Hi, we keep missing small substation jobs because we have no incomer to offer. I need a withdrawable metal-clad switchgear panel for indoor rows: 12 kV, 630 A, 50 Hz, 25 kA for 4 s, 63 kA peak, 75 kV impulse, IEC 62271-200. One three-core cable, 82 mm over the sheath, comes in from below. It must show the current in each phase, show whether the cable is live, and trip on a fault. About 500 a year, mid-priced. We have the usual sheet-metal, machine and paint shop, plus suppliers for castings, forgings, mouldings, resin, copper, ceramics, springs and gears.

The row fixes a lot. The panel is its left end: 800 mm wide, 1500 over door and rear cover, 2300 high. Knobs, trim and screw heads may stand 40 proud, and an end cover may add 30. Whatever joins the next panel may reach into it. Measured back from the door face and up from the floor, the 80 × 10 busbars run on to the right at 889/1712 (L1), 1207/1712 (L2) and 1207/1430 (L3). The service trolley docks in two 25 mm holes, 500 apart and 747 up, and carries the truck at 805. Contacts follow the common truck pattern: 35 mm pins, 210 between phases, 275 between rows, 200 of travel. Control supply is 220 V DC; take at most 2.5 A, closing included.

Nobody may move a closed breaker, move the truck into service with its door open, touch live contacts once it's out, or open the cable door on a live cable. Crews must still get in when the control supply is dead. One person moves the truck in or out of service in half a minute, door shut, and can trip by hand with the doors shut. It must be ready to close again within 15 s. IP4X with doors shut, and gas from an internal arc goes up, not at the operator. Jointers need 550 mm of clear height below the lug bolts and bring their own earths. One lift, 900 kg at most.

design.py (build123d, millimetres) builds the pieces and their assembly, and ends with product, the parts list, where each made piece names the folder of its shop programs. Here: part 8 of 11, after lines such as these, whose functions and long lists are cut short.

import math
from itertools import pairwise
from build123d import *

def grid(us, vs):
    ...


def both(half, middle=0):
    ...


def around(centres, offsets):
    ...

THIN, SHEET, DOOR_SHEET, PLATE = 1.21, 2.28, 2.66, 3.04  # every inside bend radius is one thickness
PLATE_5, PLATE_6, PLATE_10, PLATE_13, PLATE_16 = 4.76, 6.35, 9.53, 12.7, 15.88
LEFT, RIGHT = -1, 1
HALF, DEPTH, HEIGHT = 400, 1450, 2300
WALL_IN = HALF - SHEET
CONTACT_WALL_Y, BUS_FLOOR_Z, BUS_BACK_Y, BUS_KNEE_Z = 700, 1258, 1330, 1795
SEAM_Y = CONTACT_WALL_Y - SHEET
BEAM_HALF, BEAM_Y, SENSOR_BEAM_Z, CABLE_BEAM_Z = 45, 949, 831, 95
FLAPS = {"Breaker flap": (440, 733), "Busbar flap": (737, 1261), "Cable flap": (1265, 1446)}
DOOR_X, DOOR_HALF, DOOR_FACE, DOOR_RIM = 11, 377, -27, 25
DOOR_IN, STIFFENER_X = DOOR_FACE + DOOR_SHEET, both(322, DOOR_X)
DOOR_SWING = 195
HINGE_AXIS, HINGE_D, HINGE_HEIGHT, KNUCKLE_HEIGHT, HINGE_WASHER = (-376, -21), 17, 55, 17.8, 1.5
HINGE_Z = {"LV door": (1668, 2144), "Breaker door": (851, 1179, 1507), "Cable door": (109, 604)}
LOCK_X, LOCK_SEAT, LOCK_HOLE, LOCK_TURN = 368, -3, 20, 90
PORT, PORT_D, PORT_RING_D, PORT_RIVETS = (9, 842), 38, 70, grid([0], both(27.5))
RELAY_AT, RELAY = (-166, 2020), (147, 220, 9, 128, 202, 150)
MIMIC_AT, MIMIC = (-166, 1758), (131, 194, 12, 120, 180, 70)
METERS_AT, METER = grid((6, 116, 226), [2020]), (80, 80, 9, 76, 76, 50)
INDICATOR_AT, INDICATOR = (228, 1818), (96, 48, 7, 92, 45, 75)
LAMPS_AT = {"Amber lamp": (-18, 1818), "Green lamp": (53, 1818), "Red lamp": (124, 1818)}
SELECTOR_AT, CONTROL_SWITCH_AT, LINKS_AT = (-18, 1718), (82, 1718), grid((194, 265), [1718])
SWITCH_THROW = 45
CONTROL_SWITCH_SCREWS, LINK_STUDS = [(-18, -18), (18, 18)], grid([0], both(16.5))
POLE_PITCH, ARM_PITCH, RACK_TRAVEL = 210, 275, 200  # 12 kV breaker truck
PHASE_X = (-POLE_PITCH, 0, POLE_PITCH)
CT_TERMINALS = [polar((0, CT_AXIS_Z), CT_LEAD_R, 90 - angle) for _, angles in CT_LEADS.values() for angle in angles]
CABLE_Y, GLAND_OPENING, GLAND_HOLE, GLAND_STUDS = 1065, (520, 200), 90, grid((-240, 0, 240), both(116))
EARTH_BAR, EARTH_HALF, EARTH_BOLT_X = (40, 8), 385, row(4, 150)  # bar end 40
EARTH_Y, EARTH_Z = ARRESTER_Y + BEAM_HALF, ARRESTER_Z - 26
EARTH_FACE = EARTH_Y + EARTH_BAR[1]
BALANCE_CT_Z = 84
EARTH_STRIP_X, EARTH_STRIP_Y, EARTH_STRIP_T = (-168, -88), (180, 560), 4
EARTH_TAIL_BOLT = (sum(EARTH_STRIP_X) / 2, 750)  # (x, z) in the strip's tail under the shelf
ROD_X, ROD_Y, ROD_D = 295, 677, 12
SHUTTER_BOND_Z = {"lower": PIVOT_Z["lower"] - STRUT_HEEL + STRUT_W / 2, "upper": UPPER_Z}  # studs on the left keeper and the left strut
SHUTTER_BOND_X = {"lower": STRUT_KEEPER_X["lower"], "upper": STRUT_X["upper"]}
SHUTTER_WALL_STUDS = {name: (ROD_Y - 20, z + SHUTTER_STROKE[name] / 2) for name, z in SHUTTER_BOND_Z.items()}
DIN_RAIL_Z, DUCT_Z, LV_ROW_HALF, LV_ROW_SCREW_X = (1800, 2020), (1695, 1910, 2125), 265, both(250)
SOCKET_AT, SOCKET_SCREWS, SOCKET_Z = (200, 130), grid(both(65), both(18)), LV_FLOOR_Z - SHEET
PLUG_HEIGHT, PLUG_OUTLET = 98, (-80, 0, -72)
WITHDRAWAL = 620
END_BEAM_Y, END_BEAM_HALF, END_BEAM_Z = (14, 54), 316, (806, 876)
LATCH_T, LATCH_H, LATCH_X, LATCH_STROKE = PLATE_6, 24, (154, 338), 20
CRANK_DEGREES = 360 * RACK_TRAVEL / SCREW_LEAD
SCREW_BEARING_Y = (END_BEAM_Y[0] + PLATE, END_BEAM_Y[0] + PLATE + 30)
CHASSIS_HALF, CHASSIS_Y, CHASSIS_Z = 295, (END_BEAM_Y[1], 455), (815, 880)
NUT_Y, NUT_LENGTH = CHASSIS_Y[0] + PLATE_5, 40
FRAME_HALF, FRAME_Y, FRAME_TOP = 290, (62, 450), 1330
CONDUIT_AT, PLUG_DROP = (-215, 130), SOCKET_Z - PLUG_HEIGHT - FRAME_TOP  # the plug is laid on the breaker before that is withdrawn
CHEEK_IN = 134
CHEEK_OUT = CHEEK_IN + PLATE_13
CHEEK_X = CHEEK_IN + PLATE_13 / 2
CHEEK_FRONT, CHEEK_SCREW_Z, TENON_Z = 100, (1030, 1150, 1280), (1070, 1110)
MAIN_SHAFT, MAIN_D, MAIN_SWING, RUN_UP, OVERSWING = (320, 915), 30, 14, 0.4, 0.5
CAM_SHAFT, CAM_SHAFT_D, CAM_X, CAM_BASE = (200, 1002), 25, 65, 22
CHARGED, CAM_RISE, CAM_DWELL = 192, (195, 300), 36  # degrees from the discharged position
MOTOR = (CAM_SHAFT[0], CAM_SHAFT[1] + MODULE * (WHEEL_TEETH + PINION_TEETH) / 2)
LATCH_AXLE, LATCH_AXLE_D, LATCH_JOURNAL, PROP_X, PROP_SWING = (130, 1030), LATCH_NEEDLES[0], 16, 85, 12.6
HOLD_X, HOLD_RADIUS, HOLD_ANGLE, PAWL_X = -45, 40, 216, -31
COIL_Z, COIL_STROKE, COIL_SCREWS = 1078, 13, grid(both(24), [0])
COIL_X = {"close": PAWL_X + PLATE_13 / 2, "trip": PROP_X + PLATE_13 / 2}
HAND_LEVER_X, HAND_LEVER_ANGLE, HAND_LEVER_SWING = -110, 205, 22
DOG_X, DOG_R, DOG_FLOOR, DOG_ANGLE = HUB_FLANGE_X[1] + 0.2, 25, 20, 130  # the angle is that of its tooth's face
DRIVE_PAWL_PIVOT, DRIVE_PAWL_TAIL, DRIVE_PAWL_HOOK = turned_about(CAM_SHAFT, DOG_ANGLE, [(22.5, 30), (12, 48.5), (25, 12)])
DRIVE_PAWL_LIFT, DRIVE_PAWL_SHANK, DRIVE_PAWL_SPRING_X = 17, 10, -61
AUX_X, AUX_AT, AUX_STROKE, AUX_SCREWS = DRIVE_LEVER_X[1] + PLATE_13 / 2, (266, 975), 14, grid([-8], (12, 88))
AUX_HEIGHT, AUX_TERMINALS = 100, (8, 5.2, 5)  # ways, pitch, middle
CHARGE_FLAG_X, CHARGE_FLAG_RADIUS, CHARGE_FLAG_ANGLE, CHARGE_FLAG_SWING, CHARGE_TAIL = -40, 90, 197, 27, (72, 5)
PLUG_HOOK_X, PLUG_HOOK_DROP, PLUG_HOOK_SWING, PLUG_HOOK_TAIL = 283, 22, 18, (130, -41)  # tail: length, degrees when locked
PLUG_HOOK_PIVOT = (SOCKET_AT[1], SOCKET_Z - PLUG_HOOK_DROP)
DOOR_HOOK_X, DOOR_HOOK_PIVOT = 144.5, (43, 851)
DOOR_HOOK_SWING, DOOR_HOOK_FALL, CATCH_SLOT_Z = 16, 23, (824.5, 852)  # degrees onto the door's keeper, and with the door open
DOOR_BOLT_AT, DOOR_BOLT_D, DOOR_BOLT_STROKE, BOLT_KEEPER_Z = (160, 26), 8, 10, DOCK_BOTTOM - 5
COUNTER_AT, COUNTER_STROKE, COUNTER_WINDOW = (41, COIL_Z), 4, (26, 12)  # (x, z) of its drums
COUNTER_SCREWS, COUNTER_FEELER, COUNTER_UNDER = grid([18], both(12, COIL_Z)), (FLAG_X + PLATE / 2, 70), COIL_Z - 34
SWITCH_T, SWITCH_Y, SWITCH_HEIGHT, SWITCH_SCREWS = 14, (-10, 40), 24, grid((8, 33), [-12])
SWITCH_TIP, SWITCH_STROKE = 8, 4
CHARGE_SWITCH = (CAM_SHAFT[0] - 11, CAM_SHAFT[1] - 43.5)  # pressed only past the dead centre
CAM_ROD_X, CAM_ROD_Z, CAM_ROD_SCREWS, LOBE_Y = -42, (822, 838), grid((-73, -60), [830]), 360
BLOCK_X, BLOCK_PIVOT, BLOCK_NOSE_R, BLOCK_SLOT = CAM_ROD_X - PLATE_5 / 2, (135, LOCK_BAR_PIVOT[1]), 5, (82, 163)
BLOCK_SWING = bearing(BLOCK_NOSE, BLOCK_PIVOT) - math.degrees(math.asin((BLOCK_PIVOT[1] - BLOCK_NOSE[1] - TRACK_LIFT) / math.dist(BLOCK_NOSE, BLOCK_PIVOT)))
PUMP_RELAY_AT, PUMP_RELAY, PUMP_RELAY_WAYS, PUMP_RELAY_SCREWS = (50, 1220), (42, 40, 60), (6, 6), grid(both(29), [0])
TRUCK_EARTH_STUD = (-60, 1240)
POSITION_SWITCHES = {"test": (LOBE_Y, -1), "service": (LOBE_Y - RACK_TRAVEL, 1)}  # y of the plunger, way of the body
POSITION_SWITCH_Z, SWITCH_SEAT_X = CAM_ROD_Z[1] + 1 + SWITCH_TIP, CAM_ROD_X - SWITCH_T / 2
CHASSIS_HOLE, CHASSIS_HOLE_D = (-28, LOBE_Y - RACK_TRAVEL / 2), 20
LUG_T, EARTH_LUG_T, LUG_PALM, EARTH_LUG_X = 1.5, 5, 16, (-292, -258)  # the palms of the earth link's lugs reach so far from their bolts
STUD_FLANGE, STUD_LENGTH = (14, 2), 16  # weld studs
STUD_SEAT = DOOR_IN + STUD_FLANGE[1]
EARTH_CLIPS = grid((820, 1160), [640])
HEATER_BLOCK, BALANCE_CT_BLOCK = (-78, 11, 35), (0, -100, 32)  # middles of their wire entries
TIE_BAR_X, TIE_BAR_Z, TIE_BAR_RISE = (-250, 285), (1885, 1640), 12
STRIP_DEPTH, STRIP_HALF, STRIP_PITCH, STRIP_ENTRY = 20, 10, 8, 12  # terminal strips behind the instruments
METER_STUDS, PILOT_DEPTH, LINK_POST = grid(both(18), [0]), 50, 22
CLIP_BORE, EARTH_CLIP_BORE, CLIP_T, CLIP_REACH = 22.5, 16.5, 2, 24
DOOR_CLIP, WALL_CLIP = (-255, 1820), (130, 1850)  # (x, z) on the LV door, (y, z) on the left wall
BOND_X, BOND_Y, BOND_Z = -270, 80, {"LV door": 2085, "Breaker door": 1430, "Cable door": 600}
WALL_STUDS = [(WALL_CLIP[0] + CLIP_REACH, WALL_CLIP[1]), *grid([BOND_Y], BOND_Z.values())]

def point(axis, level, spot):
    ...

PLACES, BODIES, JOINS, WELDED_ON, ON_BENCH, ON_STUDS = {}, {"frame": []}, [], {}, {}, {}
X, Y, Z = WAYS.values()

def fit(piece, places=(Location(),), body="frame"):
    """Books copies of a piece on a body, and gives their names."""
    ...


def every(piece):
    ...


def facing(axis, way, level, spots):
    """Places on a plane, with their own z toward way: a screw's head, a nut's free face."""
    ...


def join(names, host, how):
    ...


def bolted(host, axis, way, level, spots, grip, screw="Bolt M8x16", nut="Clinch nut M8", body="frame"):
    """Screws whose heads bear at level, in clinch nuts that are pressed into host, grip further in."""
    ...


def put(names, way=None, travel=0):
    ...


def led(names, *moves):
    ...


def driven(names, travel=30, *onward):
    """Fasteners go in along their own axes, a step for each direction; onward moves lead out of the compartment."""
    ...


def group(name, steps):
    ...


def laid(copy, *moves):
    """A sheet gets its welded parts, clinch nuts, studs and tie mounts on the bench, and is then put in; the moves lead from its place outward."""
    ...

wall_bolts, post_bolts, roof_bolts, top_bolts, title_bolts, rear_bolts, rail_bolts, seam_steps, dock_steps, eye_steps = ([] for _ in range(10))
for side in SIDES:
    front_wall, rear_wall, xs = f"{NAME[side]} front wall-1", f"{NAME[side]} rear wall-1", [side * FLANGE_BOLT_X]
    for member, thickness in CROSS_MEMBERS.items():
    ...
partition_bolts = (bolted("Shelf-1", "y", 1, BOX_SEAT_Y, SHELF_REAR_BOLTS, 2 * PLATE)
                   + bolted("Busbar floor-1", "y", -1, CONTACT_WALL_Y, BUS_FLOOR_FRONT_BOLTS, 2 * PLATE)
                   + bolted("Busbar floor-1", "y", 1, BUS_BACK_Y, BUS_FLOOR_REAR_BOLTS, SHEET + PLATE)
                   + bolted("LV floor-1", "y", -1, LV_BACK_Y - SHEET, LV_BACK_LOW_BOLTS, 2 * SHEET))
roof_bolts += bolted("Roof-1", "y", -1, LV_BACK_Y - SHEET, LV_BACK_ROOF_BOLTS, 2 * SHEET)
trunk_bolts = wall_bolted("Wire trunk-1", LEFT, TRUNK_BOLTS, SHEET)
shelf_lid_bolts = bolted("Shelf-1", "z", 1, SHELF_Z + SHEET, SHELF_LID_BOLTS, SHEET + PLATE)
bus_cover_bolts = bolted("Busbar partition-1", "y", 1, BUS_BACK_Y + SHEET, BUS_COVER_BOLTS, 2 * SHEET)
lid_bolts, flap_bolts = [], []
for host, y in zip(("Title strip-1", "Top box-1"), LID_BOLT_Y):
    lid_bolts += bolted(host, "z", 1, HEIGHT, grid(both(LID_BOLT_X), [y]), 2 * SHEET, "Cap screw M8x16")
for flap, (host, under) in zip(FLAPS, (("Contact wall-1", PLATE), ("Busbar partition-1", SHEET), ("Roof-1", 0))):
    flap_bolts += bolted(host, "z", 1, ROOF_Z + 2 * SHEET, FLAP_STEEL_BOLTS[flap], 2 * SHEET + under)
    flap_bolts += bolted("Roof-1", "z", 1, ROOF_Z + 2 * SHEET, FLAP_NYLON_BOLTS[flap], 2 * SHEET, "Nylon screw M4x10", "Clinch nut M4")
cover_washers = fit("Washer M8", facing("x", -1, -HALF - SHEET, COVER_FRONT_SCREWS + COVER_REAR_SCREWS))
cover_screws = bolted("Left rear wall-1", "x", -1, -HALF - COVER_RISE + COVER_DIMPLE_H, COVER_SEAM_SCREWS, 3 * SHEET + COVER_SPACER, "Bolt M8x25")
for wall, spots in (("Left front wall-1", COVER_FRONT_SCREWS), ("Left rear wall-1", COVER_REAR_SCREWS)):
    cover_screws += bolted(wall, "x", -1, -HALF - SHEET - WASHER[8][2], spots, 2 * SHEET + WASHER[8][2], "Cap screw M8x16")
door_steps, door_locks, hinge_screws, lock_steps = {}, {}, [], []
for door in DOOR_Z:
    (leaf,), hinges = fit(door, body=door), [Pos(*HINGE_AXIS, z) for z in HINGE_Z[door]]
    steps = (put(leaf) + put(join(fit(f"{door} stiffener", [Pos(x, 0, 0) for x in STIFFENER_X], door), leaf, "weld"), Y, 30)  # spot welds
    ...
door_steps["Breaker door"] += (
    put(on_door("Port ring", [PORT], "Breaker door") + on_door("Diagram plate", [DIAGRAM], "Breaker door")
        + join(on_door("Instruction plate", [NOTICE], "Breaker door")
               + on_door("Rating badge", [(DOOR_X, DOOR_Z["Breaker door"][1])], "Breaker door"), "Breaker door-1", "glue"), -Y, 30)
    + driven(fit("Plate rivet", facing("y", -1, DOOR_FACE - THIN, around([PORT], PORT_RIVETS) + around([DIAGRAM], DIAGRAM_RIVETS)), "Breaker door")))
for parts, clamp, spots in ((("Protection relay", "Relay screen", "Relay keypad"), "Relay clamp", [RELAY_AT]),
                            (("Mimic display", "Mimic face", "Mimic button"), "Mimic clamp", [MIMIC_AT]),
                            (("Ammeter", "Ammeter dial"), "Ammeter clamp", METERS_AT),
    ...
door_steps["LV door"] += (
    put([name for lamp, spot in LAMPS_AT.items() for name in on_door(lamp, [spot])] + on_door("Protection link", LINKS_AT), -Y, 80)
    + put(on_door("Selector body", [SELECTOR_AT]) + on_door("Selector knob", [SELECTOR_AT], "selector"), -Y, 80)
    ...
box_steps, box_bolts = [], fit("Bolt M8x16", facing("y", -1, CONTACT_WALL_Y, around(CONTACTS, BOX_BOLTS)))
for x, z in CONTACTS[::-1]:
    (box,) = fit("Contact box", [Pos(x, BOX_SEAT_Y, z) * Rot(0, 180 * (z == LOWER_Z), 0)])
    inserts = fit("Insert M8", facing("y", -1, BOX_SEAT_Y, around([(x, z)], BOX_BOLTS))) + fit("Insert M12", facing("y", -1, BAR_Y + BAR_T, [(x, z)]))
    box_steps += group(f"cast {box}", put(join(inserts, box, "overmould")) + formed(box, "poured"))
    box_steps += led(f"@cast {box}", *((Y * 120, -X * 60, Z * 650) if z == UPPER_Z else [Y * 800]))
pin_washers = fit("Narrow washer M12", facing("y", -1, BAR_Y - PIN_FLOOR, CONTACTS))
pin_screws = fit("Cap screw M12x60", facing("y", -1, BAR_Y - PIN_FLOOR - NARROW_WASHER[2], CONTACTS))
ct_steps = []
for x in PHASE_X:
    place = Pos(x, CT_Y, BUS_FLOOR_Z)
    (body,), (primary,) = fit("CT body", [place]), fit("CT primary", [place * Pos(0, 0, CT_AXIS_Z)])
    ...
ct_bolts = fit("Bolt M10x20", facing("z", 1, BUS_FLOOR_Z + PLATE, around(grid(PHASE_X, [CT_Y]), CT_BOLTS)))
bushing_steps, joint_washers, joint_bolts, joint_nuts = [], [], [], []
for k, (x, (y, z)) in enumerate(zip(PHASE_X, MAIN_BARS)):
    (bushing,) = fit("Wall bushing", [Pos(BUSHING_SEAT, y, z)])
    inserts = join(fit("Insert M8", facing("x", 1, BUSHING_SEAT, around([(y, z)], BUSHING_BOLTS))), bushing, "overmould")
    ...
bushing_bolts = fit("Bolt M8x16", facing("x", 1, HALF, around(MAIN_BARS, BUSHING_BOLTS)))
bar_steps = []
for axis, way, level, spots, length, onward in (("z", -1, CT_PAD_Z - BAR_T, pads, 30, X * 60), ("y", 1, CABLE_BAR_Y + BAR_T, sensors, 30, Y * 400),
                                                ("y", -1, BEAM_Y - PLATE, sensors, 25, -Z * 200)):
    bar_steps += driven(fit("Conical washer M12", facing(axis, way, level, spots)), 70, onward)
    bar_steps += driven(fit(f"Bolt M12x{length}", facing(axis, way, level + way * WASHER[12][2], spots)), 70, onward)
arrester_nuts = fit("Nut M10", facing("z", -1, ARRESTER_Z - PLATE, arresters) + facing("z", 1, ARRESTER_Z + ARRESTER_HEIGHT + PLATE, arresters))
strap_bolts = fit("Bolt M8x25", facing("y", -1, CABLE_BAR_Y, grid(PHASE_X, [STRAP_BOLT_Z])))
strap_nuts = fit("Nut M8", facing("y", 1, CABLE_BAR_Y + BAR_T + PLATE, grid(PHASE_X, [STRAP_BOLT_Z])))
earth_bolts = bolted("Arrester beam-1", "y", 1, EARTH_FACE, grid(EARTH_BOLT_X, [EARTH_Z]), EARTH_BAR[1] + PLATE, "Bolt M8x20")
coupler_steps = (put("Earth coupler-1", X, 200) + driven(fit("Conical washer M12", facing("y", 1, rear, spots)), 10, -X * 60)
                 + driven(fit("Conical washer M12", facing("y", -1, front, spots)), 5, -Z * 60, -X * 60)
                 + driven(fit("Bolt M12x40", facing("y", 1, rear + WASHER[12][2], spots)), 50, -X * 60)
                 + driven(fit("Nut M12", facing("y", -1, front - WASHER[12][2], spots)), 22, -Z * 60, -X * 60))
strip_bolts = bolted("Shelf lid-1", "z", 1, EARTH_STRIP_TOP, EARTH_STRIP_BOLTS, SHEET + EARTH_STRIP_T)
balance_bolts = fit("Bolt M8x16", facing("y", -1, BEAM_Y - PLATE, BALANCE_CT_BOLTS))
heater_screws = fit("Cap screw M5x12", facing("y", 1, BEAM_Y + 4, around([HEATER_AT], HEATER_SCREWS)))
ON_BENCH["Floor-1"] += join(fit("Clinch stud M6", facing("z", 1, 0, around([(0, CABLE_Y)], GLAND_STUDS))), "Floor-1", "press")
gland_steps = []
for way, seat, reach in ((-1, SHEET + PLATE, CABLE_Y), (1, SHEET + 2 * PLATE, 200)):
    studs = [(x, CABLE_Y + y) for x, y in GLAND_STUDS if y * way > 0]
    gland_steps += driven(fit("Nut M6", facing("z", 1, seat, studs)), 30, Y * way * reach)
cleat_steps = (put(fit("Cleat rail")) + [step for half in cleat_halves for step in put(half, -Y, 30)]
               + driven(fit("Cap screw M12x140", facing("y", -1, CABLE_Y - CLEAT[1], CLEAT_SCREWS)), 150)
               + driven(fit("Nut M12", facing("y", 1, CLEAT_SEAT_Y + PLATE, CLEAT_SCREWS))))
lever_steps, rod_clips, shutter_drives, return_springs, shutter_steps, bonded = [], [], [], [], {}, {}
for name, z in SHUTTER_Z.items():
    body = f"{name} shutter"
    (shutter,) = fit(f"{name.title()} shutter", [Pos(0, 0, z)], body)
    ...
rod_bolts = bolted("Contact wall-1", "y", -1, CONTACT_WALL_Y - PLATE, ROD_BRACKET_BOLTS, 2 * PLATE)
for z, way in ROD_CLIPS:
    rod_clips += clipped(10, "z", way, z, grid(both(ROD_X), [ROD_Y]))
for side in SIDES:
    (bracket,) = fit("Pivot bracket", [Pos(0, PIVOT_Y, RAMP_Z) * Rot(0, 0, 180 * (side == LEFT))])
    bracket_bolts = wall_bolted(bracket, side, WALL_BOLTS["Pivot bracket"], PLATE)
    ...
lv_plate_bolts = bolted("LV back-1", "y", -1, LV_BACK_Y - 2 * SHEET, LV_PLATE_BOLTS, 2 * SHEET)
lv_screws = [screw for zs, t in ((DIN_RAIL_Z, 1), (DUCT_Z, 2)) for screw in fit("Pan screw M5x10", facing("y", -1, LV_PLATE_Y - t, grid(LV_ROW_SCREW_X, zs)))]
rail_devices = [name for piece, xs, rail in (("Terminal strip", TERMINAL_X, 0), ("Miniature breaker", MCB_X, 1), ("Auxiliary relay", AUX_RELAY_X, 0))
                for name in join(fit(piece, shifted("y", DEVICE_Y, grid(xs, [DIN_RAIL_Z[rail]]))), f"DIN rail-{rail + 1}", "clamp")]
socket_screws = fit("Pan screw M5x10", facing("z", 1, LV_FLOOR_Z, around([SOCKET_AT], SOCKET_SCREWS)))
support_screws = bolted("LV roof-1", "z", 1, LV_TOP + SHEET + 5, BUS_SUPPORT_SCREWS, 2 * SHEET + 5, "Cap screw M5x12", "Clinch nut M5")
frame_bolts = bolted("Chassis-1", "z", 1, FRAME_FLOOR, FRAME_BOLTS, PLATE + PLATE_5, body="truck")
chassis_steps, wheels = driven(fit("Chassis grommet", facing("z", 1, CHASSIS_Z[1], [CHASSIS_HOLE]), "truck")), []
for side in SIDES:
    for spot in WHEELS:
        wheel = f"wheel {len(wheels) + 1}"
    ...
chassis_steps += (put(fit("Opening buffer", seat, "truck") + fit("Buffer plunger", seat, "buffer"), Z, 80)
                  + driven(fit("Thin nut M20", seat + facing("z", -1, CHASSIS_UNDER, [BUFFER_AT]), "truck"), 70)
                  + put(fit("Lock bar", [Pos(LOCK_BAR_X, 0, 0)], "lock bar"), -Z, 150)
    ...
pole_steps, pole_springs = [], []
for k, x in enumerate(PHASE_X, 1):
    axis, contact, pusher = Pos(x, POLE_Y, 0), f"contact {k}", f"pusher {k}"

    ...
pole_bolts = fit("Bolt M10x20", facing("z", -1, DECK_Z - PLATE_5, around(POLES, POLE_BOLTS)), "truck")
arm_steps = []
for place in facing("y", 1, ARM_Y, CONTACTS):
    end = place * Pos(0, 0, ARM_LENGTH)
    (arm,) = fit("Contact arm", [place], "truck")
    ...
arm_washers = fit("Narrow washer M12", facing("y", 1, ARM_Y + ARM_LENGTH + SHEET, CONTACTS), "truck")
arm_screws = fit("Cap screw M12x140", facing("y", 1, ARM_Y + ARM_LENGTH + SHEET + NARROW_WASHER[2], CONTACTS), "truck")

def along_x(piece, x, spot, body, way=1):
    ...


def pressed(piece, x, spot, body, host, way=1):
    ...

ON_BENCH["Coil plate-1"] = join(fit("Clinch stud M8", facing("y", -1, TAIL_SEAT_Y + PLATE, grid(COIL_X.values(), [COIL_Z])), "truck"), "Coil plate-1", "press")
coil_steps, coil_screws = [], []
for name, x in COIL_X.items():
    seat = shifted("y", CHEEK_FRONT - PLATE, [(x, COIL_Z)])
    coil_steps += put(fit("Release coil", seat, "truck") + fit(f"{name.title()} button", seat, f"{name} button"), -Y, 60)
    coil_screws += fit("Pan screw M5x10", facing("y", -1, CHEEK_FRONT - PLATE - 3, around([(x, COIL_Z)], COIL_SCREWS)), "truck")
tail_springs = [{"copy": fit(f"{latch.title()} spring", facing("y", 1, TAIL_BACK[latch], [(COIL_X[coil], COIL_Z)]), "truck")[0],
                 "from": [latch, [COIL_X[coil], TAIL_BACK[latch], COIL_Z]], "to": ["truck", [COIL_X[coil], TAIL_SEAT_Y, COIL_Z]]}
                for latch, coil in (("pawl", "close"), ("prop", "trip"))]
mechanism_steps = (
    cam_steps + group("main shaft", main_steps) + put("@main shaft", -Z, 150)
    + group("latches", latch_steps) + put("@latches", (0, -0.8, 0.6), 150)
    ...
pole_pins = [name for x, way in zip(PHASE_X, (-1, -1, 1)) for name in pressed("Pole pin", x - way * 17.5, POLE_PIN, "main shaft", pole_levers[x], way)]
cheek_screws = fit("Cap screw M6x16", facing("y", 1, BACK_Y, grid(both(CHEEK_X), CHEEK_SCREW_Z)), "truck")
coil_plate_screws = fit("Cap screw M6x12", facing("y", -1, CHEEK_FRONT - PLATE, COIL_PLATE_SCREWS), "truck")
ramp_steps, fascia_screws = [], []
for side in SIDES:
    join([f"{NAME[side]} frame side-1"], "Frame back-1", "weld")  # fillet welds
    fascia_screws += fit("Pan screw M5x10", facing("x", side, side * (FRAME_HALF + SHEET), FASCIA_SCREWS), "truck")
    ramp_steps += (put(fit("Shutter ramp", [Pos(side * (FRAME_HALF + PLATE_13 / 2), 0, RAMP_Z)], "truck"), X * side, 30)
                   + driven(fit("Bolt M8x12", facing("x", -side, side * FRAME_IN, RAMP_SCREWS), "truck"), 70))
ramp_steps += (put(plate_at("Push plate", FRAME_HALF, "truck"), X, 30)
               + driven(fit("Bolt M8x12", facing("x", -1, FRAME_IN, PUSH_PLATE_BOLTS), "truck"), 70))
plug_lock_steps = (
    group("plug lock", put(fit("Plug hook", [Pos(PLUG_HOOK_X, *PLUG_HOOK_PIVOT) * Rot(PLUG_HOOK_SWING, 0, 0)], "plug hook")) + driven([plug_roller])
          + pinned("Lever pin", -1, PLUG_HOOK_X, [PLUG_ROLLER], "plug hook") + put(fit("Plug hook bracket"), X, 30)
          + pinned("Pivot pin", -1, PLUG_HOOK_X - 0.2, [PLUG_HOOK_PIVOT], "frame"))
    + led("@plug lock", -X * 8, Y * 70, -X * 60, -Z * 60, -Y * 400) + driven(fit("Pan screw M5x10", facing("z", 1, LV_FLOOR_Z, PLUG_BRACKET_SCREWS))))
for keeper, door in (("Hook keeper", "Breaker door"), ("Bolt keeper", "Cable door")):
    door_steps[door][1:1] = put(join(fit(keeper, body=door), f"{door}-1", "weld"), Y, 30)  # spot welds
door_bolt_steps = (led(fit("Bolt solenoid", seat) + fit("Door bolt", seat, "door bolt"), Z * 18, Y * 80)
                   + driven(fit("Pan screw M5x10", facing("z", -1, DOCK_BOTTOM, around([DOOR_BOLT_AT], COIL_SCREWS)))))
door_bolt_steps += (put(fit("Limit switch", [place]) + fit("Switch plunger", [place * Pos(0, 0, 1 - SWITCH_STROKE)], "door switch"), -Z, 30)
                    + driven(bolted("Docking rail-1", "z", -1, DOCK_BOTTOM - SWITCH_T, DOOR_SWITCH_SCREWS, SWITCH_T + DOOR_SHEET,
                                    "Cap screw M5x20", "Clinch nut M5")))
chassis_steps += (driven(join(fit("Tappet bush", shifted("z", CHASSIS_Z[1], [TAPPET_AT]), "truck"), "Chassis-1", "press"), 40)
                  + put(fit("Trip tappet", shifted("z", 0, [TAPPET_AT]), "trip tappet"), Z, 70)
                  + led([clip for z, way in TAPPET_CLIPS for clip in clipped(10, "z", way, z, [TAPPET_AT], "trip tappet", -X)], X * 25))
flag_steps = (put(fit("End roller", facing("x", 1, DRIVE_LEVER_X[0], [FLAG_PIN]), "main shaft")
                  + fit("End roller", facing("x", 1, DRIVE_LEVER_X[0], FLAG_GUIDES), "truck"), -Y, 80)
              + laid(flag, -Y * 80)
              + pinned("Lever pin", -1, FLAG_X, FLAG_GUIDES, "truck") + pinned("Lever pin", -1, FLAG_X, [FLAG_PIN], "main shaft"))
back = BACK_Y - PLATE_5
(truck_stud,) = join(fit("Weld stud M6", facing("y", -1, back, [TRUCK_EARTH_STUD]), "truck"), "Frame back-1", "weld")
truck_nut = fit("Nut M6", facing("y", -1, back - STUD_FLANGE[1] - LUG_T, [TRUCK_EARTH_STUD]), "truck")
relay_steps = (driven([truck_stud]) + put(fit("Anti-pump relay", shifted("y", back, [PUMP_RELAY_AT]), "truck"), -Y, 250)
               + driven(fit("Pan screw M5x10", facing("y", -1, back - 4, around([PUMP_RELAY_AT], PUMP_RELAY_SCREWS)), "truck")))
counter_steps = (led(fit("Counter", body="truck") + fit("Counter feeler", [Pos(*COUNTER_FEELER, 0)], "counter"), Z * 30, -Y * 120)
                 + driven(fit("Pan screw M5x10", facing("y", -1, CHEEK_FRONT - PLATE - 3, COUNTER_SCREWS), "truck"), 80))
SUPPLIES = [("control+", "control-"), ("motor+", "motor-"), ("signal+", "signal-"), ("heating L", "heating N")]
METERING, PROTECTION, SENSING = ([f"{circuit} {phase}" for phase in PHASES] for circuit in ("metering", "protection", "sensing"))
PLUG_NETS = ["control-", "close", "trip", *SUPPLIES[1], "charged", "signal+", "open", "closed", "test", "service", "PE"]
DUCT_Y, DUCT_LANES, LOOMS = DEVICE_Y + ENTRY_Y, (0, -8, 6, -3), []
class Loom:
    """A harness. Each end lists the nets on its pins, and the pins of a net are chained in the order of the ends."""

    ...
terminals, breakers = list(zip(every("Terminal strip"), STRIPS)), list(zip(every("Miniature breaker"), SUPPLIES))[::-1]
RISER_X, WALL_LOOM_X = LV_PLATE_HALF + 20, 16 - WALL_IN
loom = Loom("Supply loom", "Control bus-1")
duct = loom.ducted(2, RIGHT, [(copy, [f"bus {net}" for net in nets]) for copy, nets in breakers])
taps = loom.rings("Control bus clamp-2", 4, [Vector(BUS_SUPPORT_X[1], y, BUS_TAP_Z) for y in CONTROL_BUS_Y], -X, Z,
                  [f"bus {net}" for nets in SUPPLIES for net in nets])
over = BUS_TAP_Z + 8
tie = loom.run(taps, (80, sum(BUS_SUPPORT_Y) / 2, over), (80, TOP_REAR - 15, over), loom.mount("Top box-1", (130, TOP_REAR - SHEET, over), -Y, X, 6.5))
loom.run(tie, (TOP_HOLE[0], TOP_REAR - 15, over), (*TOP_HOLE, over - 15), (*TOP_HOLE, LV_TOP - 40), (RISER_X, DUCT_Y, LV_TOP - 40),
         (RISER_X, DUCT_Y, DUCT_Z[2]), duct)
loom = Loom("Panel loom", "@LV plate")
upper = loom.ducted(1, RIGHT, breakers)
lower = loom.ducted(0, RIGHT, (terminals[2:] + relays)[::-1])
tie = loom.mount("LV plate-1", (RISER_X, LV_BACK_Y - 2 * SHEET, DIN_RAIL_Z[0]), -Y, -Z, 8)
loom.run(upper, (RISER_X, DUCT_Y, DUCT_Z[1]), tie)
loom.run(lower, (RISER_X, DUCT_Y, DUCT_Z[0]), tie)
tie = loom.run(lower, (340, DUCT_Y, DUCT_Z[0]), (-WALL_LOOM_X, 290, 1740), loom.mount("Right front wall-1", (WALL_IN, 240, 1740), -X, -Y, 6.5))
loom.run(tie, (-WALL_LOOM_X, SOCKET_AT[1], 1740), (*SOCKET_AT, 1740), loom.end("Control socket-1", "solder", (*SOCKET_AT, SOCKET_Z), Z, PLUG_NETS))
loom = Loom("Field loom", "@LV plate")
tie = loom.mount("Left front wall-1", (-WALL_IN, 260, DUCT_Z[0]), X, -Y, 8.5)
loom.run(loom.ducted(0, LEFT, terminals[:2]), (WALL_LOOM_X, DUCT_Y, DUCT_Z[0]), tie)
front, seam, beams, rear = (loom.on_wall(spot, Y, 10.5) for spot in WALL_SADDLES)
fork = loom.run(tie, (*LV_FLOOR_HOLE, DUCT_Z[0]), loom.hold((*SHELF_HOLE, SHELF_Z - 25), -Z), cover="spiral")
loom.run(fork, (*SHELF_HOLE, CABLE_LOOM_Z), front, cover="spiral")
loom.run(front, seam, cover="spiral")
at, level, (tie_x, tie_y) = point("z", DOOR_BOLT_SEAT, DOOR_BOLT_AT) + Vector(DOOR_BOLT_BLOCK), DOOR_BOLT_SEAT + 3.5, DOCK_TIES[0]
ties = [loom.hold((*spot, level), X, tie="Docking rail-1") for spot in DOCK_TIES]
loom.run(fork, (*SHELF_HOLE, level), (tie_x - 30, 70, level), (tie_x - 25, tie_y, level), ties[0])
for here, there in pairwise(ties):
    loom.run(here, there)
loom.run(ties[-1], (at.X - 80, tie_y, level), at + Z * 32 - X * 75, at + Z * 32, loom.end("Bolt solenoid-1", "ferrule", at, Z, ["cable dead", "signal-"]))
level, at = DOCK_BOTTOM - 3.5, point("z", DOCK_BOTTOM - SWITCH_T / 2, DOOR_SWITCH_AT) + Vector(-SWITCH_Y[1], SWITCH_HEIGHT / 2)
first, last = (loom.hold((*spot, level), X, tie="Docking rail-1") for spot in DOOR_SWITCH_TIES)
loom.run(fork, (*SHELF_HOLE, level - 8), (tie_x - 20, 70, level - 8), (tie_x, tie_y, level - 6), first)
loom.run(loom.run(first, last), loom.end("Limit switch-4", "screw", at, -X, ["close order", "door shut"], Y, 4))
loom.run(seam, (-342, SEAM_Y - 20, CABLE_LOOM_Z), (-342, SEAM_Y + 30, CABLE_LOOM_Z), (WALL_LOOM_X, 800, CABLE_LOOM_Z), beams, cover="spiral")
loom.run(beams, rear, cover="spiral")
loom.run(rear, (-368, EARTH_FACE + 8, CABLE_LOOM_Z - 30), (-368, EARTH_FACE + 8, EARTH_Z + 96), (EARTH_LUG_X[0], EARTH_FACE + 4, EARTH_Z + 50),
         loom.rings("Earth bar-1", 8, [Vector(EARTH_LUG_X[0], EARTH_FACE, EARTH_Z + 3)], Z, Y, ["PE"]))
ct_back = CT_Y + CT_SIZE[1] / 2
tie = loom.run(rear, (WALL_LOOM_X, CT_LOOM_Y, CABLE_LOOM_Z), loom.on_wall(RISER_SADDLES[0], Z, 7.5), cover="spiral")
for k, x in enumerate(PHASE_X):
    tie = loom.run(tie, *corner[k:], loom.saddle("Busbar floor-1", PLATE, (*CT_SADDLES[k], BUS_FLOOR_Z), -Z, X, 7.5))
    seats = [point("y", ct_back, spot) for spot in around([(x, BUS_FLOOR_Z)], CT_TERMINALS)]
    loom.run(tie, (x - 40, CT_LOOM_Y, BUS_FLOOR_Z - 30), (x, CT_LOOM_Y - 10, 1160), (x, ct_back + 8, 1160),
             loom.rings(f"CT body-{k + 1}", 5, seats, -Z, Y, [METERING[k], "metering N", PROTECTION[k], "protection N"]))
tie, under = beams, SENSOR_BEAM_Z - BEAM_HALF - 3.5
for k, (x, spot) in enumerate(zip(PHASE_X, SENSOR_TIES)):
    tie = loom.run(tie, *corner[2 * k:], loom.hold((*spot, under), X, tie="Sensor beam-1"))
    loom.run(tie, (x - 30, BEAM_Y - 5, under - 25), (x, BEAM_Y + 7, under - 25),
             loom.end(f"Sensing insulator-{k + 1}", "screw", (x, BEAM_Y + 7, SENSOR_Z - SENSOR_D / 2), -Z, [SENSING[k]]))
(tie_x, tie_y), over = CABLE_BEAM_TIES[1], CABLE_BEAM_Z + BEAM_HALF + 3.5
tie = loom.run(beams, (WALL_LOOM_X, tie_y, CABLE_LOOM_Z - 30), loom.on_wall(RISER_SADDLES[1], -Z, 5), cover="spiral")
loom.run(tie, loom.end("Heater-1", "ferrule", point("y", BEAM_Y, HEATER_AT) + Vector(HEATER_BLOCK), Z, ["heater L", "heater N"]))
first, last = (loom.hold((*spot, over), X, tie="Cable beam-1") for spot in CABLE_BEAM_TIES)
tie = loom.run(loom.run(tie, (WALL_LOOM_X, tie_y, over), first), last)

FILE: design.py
at = Vector(0, CABLE_Y, BALANCE_CT_Z) + Vector(BALANCE_CT_BLOCK)
loom.run(tie, (tie_x + 40, tie_y, over), at + Z * 55, loom.end("Core-balance CT-1", "ferrule", at, Z, ["residual", "residual N"]))

# From the terminals over the hinge to the LV door
loom = Loom("Door loom", "@LV plate")
bars = join(fit("Tie bar", [Pos(0, 0, z) for z in TIE_BAR_Z], "LV door"), "LV door-1", "weld")  # spot welds
clip_stud, eye = [(DOOR_CLIP[0] - CLIP_REACH, DOOR_CLIP[1])], CLIP_BORE / 2 + CLIP_T
door_clip = fit("Loom clip", facing("y", 1, STUD_SEAT, clip_stud), "LV door")
wall_clip = fit("Loom clip", [Plane(point("x", -WALL_IN, WALL_STUDS[0]), -Y, X).location])
door_steps["LV door"][1:1] = put(bars, Y, 30) + driven(join(fit("Weld stud M6", facing("y", 1, DOOR_IN, clip_stud), "LV door"), "LV door-1", "weld"))
door_steps["LV door"] += driven(door_clip) + driven(fit("Nut M6", facing("y", 1, STUD_SEAT + 2 * CLIP_T, clip_stud), "LV door"))
tie = loom.mount("Left front wall-1", (-WALL_IN, 260, DUCT_Z[1]), X, -Y, 11)
loom.run(loom.ducted(1, LEFT, terminals), (WALL_LOOM_X, DUCT_Y, DUCT_Z[1]), tie)
fixed, moving, (high, low) = point("x", eye - WALL_IN, WALL_CLIP), point("y", STUD_SEAT + eye, DOOR_CLIP), TIE_BAR_Z
tie = loom.run(tie, (fixed.X, fixed.Y, DUCT_Z[1]), loom.hold(fixed, -Z, by=wall_clip[0]))
tie = loom.run(tie, fixed - Z * 140, (fixed + moving) / 2 - Z * 200, moving - Z * 110, loom.hold(moving, Z, by=door_clip[0]), free=500, cover="spiral")
upper, lower = ([loom.hold((x, DOOR_IN + TIE_BAR_RISE + radius, z), X, tie=bar) for x, radius in ties] for bar, z, ties in zip(
    bars, TIE_BAR_Z, (((-205, 13), (-110, 11), (15, 7.5), (180, 6)), ((-55, 5), (150, 4)))))
loom.run(tie, (moving.X, moving.Y + 9, high), upper[0])
fork = loom.run(upper[0], (RELAY_AT[0], 0, high), loom.hold((RELAY_AT[0], 32, high), Y))
loom.run(upper[1], (-85, 0, high - 20), (-85, -6, low), lower[0])
for here, there in (*pairwise(upper), *pairwise(lower)):
    loom.run(here, there)


def behind_door(tie, copy, spot, depth, height, nets, across=X, pitch=STRIP_PITCH):
    """A branch from a tie bar to wire entries that lie so far behind the door's face, and so far above the device's middle."""
    at = Vector(spot[0], DOOR_FACE + depth, spot[1] + height)
    loom.run(tie, (at.X, at.Y, loom.holds[tie]["at"][2]), loom.end(copy, "ferrule", at, Z * math.copysign(1, height), nets, across, pitch))


behind_door(fork, "Protection relay-1", RELAY_AT, RELAY[5] + STRIP_ENTRY, -STRIP_HALF,
            [*PROTECTION, "protection N", "residual", "residual N", *SUPPLIES[0], "remote", "closed", "signal-", "relay trip", "relay close", "PE"])
behind_door(fork, "Mimic display-1", MIMIC_AT, MIMIC[5] + STRIP_ENTRY, STRIP_HALF,
            [*SUPPLIES[2], "open", "closed", *POSITION_SWITCHES, *SUPPLIES[3], "heater L", "heater N"])
for tie, (lamp, spot), nets in zip((upper[1], upper[2], upper[2]), LAMPS_AT.items(), (["charged", "motor-"], ["open", "signal-"], ["closed", "signal-"])):
    behind_door(tie, f"{lamp}-1", spot, PILOT_DEPTH - 12, 7.5, nets, Y, 7)
behind_door(upper[3], "Live indicator-1", INDICATOR_AT, INDICATOR[5] + STRIP_ENTRY, STRIP_HALF, [*SENSING, "PE", *SUPPLIES[2], "not in service", "cable dead"])
behind_door(lower[0], "Selector body-1", SELECTOR_AT, PILOT_DEPTH - 12, -7.5, ["control+", "local", "remote"], Y, 7)
behind_door(lower[0], "Control switch body-1", CONTROL_SWITCH_AT, 50, -22.5, ["local", "close order", "trip"], Y)
for tie, meter, spot, net in zip(upper[1:], every("Ammeter"), METERS_AT, METERING):
    seats = [point("y", DOOR_FACE + METER[5], stud) for stud in around([spot], METER_STUDS)]
    loom.run(tie, (spot[0], seats[0].Y + 3, high), loom.rings(meter, 5, seats, -Z, Y, [net, "metering N"]))
for link, (x, z), nets in zip(every("Protection link"), LINKS_AT, (["relay trip", "trip"], ["relay close", "close order"])):
    loom.run(lower[1], (x, 20, low), (x, 70, low + 25), (x, 70, z),
             loom.end(link, "ferrule", (x, DOOR_FACE + LINK_POST, z), Y, nets, Z, math.dist(*LINK_STUDS)))

# Earth bonds of the doors
ON_BENCH["Left front wall-1"] += join(fit("Clinch stud M6", facing("x", 1, -HALF, WALL_STUDS)), "Left front wall-1", "press")
for door, z in BOND_Z.items():
    loom, spot = Loom(f"{door} bond", "@LV plate"), [(BOND_X, z)]
    (stud,) = join(fit("Weld stud M6", facing("y", 1, DOOR_IN, spot), door), f"{door}-1", "weld")
    door_steps[door][1:1] = driven([stud])
    door_steps[door] += driven(fit("Nut M6", facing("y", 1, STUD_SEAT + LUG_T, spot), door))
    fixed, moving = Vector(-WALL_IN, BOND_Y, z), Vector(BOND_X, STUD_SEAT, z)
    loom.run(loom.rings("Left front wall-1", 6, [fixed], -Z, X, ["door PE"]), (-365, BOND_Y, z - 135), (-305, 55, z - 170), (BOND_X, 0, z - 125),
             loom.rings(stud, 6, [moving], -Z, Y, ["door PE"]), free=450)

# Earth bonds of the shutters
bond_nuts = []
for name, z in SHUTTER_BOND_Z.items():
    loom = Loom(f"{name.title()} shutter bond", return_springs[-1]["copy"])
    fixed, moving = point("x", -WALL_IN, SHUTTER_WALL_STUDS[name]), Vector(-SHUTTER_BOND_X[name] - PLATE, ROD_Y, z)
    ON_BENCH["Left front wall-1"] += pressed("Clinch stud M6", -HALF, SHUTTER_WALL_STUDS[name], "frame", "Left front wall-1")
    bond_nuts += [along_x("Nut M6", fixed.X + LUG_T, SHUTTER_WALL_STUDS[name], "frame"), along_x("Nut M6", moving.X - LUG_T, (ROD_Y, z), f"{name} shutter", -1)]
    loom.run(loom.rings("Left front wall-1", 6, [fixed], -Y, X, ["shutter PE"]), (fixed + moving) / 2 - Y * 120,
             loom.rings(bonded[name], 6, [moving], -Y, -X, ["shutter PE"]), free=230)

# From the earth strip to the earth bar, for 22 kA over a second
loom, eye = Loom("Earth link", "@LV plate"), EARTH_CLIP_BORE / 2 + CLIP_T
tail, lug, studs = point("y", EARTH_STRIP_Y[1], EARTH_TAIL_BOLT), Vector(EARTH_LUG_X[1], EARTH_FACE, EARTH_Z), around(EARTH_CLIPS, [(0, -CLIP_REACH)])
ON_BENCH["Left rear wall-1"] += join(fit("Clinch stud M6", facing("x", 1, -HALF, studs)), "Left rear wall-1", "press")
clips = fit("Earth link clip", [Plane(point("x", -WALL_IN, spot), Z, X).location for spot in studs])
first, last = (loom.hold(point("x", eye - WALL_IN, spot), Y, by=clip) for spot, clip in zip(EARTH_CLIPS, clips))
lane, level = -338, EARTH_CLIPS[0][1]
loom.run(loom.rings("Earth strip-1", 10, [tail - X * LUG_PALM], -X, Y, ["truck PE"]), (-300, tail.Y + 12, tail.Z),
         (lane, SEAM_Y - 30, level), (lane, SEAM_Y + 20, level),
         (eye - WALL_IN, EARTH_CLIPS[0][0] - 35, level), first)
loom.run(loom.run(first, (lane - 20, BEAM_Y - 24, level), last), (lane - 20, lug.Y - 10, level), (lug.X - 10, lug.Y + 12, level - 50),
         loom.rings("Earth bar-1", 10, [lug + Z * LUG_PALM], Z, Y, ["truck PE"]))
earth_link_steps = driven(clips, 50, Y * 400) + driven(fit("Nut M6", facing("x", 1, 2 * CLIP_T - WALL_IN, studs)), 50, Y * 400)
for host, seat, grip, onward in (("Earth strip-1", tail, EARTH_STRIP_T, (-Z * 150, -Y * 650)), ("Arrester beam-1", lug, EARTH_BAR[1] + PLATE, [Y * 200])):
    bolt = bolted(host, "y", 1, seat.Y + EARTH_LUG_T, [(seat.X, seat.Z)], EARTH_LUG_T + grip, "Bolt M10x25", "Clinch nut M10")
    earth_link_steps += driven(bolt, 45, *onward)

# From the control plug through its conduit to the breaker
loom = Loom("Truck loom", "@chassis")
(gland_x, gland_y), roof, drop_x = CONDUIT_AT, FRAME_TOP - PLATE_5, -72
outlet, aux_x, switch_x = point("z", SOCKET_Z, SOCKET_AT) + Vector(PLUG_OUTLET), AUX_X + AUX_TERMINALS[2], CHEEK_OUT + SWITCH_T / 2
plug = loom.end("Control plug-1", "heavy-duty 58", outlet, -X, PLUG_NETS, Y, drawn="Control plug-1", amps=10, fitted_in_place=True)
tie = loom.run(plug, (gland_x + 40, gland_y, outlet.Z), loom.hold((*CONDUIT_AT, FRAME_TOP + 8), -Z, by="Conduit gland-1"),
               free=500, cover="conduit 19")
left, right = (loom.mount("Frame back-1", (x, gland_y, roof), -Z, X, 6.5, "truck") for x in (-115, 50))
loom.run(tie, (*CONDUIT_AT, roof - 42), (gland_x + 45, gland_y, roof - 42), (gland_x + 70, gland_y, roof - 12.5), left)
loom.run(left, right)
tee_y, level = back - 60, roof - 13
right = loom.run(right, (switch_x + 25, gland_y, level), (switch_x + 25, tee_y, level), loom.mount("Frame back-1", (CHEEK_X, tee_y, roof), -Z, -X, 7, "truck"))
tie = loom.run(right, (aux_x, tee_y, level), (aux_x, back - 12, roof - 15), loom.mount("Frame back-1", (aux_x, back, 1200), -Y, -Z, 6, "truck"))
for ways, nets in ((-1, ["close free", "close coil", "trip", "trip coil", "signal+", "open"]), (3, ["signal+", "closed"])):
    at = Vector(aux_x + ways * AUX_TERMINALS[1], AUX_AT[0], AUX_AT[1] + AUX_HEIGHT)
    loom.run(tie, loom.end("Auxiliary switch-1", "ferrule", at, Z, nets, pitch=AUX_TERMINALS[1]))
for ways, nets, drop in ((-2, ["control-", "pump"], 68), (1, ["pump", "close", "close ready", "close free"], 52)):  # coil; make and break contact
    at = point("y", back - PUMP_RELAY[1] / 2, PUMP_RELAY_AT) + Vector(ways * PUMP_RELAY_WAYS[1], 0, -PUMP_RELAY[2] / 2)
    loom.run(tie, (aux_x, back - 12, at.Z - drop), at - Z * drop, loom.end("Anti-pump relay-1", "ferrule", at, -Z, nets, pitch=PUMP_RELAY_WAYS[1]))
at = point("y", back - STUD_FLANGE[1], TRUCK_EARTH_STUD)
loom.run(left, (at.X, gland_y + 15, roof - 12), (at.X, at.Y - 6, roof - 15), loom.rings(truck_stud, 6, [at], Z, -Y, ["PE"]))
at = Vector(160 - CHEEK_IN, MOTOR[0], MOTOR[1] + 24)
loom.run(tie, at + X * 60, loom.end("Charging motor-1", "lead", at, X, ["motor", "motor-"], Y))
tie = loom.run(right, (switch_x + 12, tee_y, level), (switch_x + 12, back - 11, roof - 15),
               loom.mount("Frame back-1", (switch_x + 12, back, 1200), -Y, -Z, 5, "truck"))
at = Vector(switch_x, CHARGE_SWITCH[0] + SWITCH_Y[1], CHARGE_SWITCH[1] - SWITCH_HEIGHT / 2)
loom.run(tie, (switch_x + 8, back - 10, at.Z), loom.end("Limit switch-3", "screw", at, Y, ["motor+", "motor", "charged", "close", "pump", "close ready"], Z, 3.6))
face = CHEEK_FRONT - PLATE
fork = loom.run(left, (-140, gland_y, level), (-140, face - 11, roof - 35), (drop_x, face - 11, roof - 35),
                loom.hold((drop_x, face - 11, COIL_Z + 150), -Z))
for k, (name, x) in enumerate(COIL_X.items(), 1):
    at = Vector(x, face - 22, COIL_Z + 16)
    over = at + ((0, 0, 28), (0, 10, 100))[k - 1]
    loom.run(fork, (drop_x, over.Y, over.Z), over, loom.end(f"Release coil-{k}", "lead", at, Z, [f"{name} coil", "control-"]))
tie = loom.run(fork, loom.mount("Coil plate-1", (drop_x, face, COIL_Z), -Y, -Z, 3.5, "truck"))
deck = CHASSIS_Z[1]
tie = loom.run(tie, (drop_x, face - 11, deck + 10), loom.mount("Chassis-1", (drop_x, 140, deck), Z, Y, 3.5, "truck"))
tie = loom.run(tie, (drop_x, CHASSIS_HOLE[1] - 25, deck + 10), (*CHASSIS_HOLE, deck + 28), loom.hold((*CHASSIS_HOLE, deck - 8), -Z))
for k, (name, (y, way)) in enumerate(POSITION_SWITCHES.items(), 1):
    at = Vector(CAM_ROD_X, y + way * SWITCH_Y[1], POSITION_SWITCH_Z + SWITCH_HEIGHT / 2)
    loom.run(tie, (*CHASSIS_HOLE, at.Z - 6), loom.end(f"Limit switch-{k}", "screw", at, Y * way, ["signal+", name], Z, 4))

lug_screws = fit("Pan screw M5x10", facing("y", 1, ct_back + LUG_T, around(grid(PHASE_X, [BUS_FLOOR_Z]), CT_TERMINALS)))
lug_bolts = bolted("Arrester beam-1", "y", 1, EARTH_FACE + LUG_T, [(EARTH_LUG_X[0], EARTH_Z)], LUG_T + EARTH_BAR[1] + PLATE, "Bolt M8x20")
wall_nuts = fit("Nut M6", facing("x", 1, 2 * CLIP_T - WALL_IN, WALL_STUDS[:1]) + facing("x", 1, LUG_T - WALL_IN, WALL_STUDS[1:]))

# ---------------------------------------------------------------- Order of assembly
truck_steps = (
    laid("Frame back-1") + laid("Left frame side-1", -X * 60) + laid("Right frame side-1", X * 60) + relay_steps + ramp_steps
    + driven(every("Pusher bush") + ["Conduit gland-1"]) + driven(["Lock nut M32-1"]) + pole_steps + driven(pole_bolts)
    + group("mechanism", mechanism_steps) + put("@mechanism", -Y, 400) + driven(cheek_screws) + driven(pole_pins, 40)
    + group("coil plate", laid("Coil plate-1") + put([spring["copy"] for spring in tail_springs], -Y, 15))
    + led("@coil plate", Z * 30, -Y * 120) + driven(coil_plate_screws) + coil_steps + driven(coil_screws) + counter_steps + flag_steps
    + group("chassis", laid("Chassis-1") + chassis_steps) + led("@chassis", -Y * 20, -Z * 150) + driven(frame_bolts + truck_nut)
    + arm_steps + driven(arm_washers, 60) + driven(arm_screws, 200) + put("Fascia-1", -Y, 120) + driven(fascia_screws))
ORDER = (
    laid("Floor-1") + laid("Left front wall-1", -X * 100) + laid("Left rear wall-1", -X * 100)
    + [step for member in ("Contact wall", "Shelf", "Busbar floor", "Busbar partition", "LV floor", "Sensor beam", "Cable beam", "Arrester beam")
       for step in laid(f"{member}-1", X * 820)] + laid("LV back-1", -Y * 10, X * 820)
    + driven(["Shelf grommet-1"]) + laid("Wire trunk-1", X * 820) + driven(trunk_bolts) + put("Earth bar-1", X, 820) + driven(earth_bolts)
    + laid("Right front wall-1", X * 100) + group("bushing wall", laid("Right rear wall-1") + put("Bushing plate-1", -X, 60) + bushing_steps + driven(bushing_bolts))
    + put("@bushing wall", X, 150) + driven(wall_bolts) + seam_steps + driven(partition_bolts)
    + laid("Left post-1", -Y * 60) + laid("Right post-1", -Y * 60) + driven(post_bolts)
    + put(every("Hinge base"), -Y, 30) + driven(hinge_screws, 60, X * 60)
    + group("docking rail", laid("Docking rail-1") + put(every("Dock plate"), Y, 60) + driven(every("Dock rivet")) + door_bolt_steps)
    + put("@docking rail", -Y, 60) + dock_steps + put("Release rod-1", Z, 60) + driven(every("Grommet"))
    # Primary circuit, through the open roof and rear
    + box_steps + driven(box_bolts)
    + ct_steps + driven(ct_bolts) + led(every("CT link bar"), -Z * 130, Y * 700)
    + put([f"Branch bar L{k}-1" for k in (1, 2, 3)], Z, 900) + driven(every("Fixed contact"), 900) + driven(pin_washers, 900) + driven(pin_screws, 900)
    + put([f"Main bar L{k}-1" for k in (1, 2, 3)], X, 800) + driven(joint_washers) + driven(joint_bolts, 50, -X * 60) + driven(joint_nuts, 22)
    + driven(every("Sensing insulator"), 600) + put(every("Cable bar"), Y, 500) + bar_steps
    + put("Gland plate-1", Z, 30) + put("Cable grommet-1", Y, 30) + put("Gland plate-2", Z, 30)
    + group("cable cleat", cleat_steps) + led("@cable cleat", Z * 60, Y * 480) + gland_steps
    + put(["Core-balance CT-1", "Heater-1"], Y, 600) + driven(balance_bolts + heater_screws)
    + led(every("Surge arrester"), Z * 25, Y * 300) + led(every("Arrester strap"), Z * 19, Y * 400)
    + driven(strap_bolts, 30, X * 40) + driven(arrester_nuts, 50) + driven(strap_nuts, 16) + coupler_steps
    # Breaker compartment
    + laid("Shelf lid-1", Z * 40, -Y * 700) + driven(shelf_lid_bolts) + laid("Earth strip-1", Z * 100, -Y * 600) + driven(strip_bolts)
    + led(every("Rod bracket"), -Y * 60, Z * 1000) + driven(rod_bolts, 50)
    + [step for name, steps in shutter_steps.items() for step in steps + led(f"@{name} shutter", -Y * 70, Z * 1000)]
    + put(every("Guide rod"), Z, 1000) + put(rod_clips, -Y, 30) + lever_steps + driven(bond_nuts, 16, -Y * 120)
    + laid("Left rail-1", -Y * 700) + laid("Right rail-1", -Y * 700) + driven(rail_bolts)
    + led("Control socket-1", -Z * 60, -Y * 200) + driven(socket_screws)
    + group("truck", truck_steps) + put("@truck", -Y, WITHDRAWAL + 30) + plug_lock_steps + led("Control plug-1", -Z * 50, -Y * 200)
    # Roofs and LV equipment
    + laid("Roof-1", Z * 10, Y * 1100) + eye_steps + driven(roof_bolts) + laid("LV roof-1", Z * 60)
    + group("LV plate", laid("LV plate-1") + put(every("DIN rail") + every("Wire duct"), -Y, 30) + driven(lv_screws, 70)
            + [step for name in rail_devices for step in put(name, X, 600)])  # they slide on from the right
    + put("@LV plate", -Y, 450) + driven(lv_plate_bolts)
    + laid("Top box-1", Z * 30) + laid("Title strip-1", Z * 100) + driven(top_bolts + title_bolts + ["Roof grommet-1"])
    + put(every("Control bus clamp"), Z, 100) + driven(support_screws) + put(every("Control bus"), X, 820)
    + put("Top lid-1", Z, 20) + driven(lid_bolts)
    + driven(wall_clip, 90, -Y * 250) + driven(wall_nuts, 90, -Y * 250) + driven(lug_screws, 300) + driven(lug_bolts, 60, X * 100, Y * 240)
    + earth_link_steps + put(every("Duct lid"), -Y, 450)
    # Doors, flaps and covers
    + [step for door, steps in door_steps.items() for step in group(door, steps)] + put("@LV door", -Y, 220) + put("@Breaker door", -Y, 220)
    + [put("@Cable door", -Y, 220)[0] | {"aside": {"Door bolt-1": list(Z * DOOR_BOLT_STROKE)}}]
    + put(every("Hinge washer"), -Y, 30) + put(every("Hinge pin"), -Z, 60) + lock_steps + driven(["Release pin-1"], 60, -Z * 150, -X * 55)
    + put([f"{flap}-1" for flap in FLAPS], Z, 450) + driven(flap_bolts) + put("Busbar cover-1", Y, 150) + driven(bus_cover_bolts)
    + laid("Rear cover-2", Y * 30) + laid("Rear cover-1", Y * 30) + driven(rear_bolts)
    + group("front cover", put("Front end cover-1") + put("Lap strip-1", X, 30))
    + put("@front cover", -X, 30) + driven(every("Cover spacer")) + put("Rear end cover-1", -X, 30) + driven(cover_washers) + driven(cover_screws))


# ---------------------------------------------------------------- Joints
def joint(name, kind, on, at, axis, span=None, moves=None, **more):
    return {"name": name, "type": kind, "on": on, "moves": moves or name, "at": list(at), "axis": list(axis), **more} | ({"range": list(span)} if span else {})


def unlocked(door):
    return dict.fromkeys(door_locks[door], LOCK_TURN) | ({"door bolt": DOOR_BOLT_STROKE} if door == "Cable door" else {})


def follower(name, toward, *between):
    return {"joint": name, "between": list(between), "toward": toward}


def stop(name, at, *between):
    return {"joint": name, "at": at, "between": list(between)}


JOINTS, STOPS, FOLLOWERS, LATCHES = [], [], [], ("left latch", "right latch")
TRUCK_FREED = unlocked("Breaker door") | {"Breaker door": 120, "unplug": PLUG_DROP} | dict.fromkeys(LATCHES, LATCH_STROKE)
for door, locks in door_locks.items():
    JOINTS.append(joint(door, "hinge", "frame", (*HINGE_AXIS, HINGE_Z[door][0]), -Z, (0, DOOR_SWING), after=unlocked(door), holds_by="hand"))
    JOINTS += [joint(lock, "hinge", door, at, Y, (0, LOCK_TURN), holds_by=unit) for lock, (at, unit) in locks.items()]
JOINTS += [
    joint("selector", "hinge", "LV door", point("y", DOOR_FACE, SELECTOR_AT), Y, both(SWITCH_THROW), holds_by=["Selector body-1", "Selector knob-1"]),
    joint("control switch", "hinge", "LV door", point("y", DOOR_FACE, CONTROL_SWITCH_AT), Y, both(SWITCH_THROW),
          holds_by=["Control switch plate-1", "Control switch knob-1"]),
    joint("withdraw", "slide", "frame", point("y", END_BEAM_Y[0], PORT), -Y, (0, WITHDRAWAL), "end beam", comes_out=True,  # onto a service trolley
          after=TRUCK_FREED),
    joint("unplug", "slide", "end beam", point("z", SOCKET_Z, SOCKET_AT), -Z, (0, PLUG_DROP), "plug", comes_out=True,  # led by hand
          holds_by=["Control socket-1", "Control plug-1"]),
    joint("test switch", "slide", "truck", (CAM_ROD_X, LOBE_Y, POSITION_SWITCH_Z), Z, (-SWITCH_STROKE, 0)),
    joint("service switch", "slide", "truck", (CAM_ROD_X, LOBE_Y - RACK_TRAVEL, POSITION_SWITCH_Z), Z, (0, SWITCH_STROKE)),
    joint("charge switch", "slide", "truck", (CHEEK_OUT + SWITCH_T / 2, *CHARGE_SWITCH), -Z, (0, SWITCH_STROKE)),
    joint("crank", "hinge", "end beam", point("y", SCREW_BEARING_Y[0], PORT), Y, (0, CRANK_DEGREES), "lead screw"),
    joint("rack", "slide", "end beam", point("y", NUT_Y, PORT), Y, (0, RACK_TRAVEL), "truck"),
    *(joint(wheel, "hinge", "truck", at, X) for wheel, at in wheels),
    joint("charge", "hinge", "truck", (0, *CAM_SHAFT), -X, moves="drive hub", after={"close button": COIL_STROKE}),
    joint("closing stroke", "hinge", "drive hub", (DOG_X, *CAM_SHAFT), -X, moves="cam shaft", after={"charge": CHARGED, "close button": COIL_STROKE}),
    joint("drive pawl", "hinge", "drive hub", (DOG_X, *DRIVE_PAWL_PIVOT), X, (0, DRIVE_PAWL_LIFT)),
    joint("motor", "hinge", "truck", (-CHEEK_IN, *MOTOR), X),
    joint("hand lever", "hinge", "truck", (HAND_LEVER_X, *CAM_SHAFT), -X, (0, HAND_LEVER_SWING), holds_by="hand"),
    joint("main shaft", "hinge", "truck", (0, *MAIN_SHAFT), X, (0, MAIN_SWING + OVERSWING + 0.1)),
    joint("pawl", "hinge", "truck", (PAWL_X, *LATCH_AXLE), -X, (0, 18)),
    joint("charge flag", "hinge", "truck", (CHARGE_FLAG_X, *LATCH_AXLE), -X, (0, CHARGE_FLAG_SWING)),
    joint("prop", "hinge", "truck", (PROP_X, *LATCH_AXLE), X, (-5, PROP_SWING)),
    joint("auxiliary plunger", "slide", "truck", (AUX_X, *AUX_AT), Z, (-AUX_STROKE, 0)),
    joint("counter", "slide", "truck", (*COUNTER_FEELER, COUNTER_UNDER), Z, (-COUNTER_STROKE, 0)),
    joint("plug hook", "hinge", "frame", (PLUG_HOOK_X, *PLUG_HOOK_PIVOT), X, (-PLUG_HOOK_SWING, 0)),
    joint("door hook", "hinge", "end beam", (DOOR_HOOK_X, *DOOR_HOOK_PIVOT), X, (0, DOOR_HOOK_FALL)),
    joint("closing block", "hinge", "truck", (CAM_ROD_X, *BLOCK_PIVOT), -X, (0, BLOCK_SWING + 0.1)),
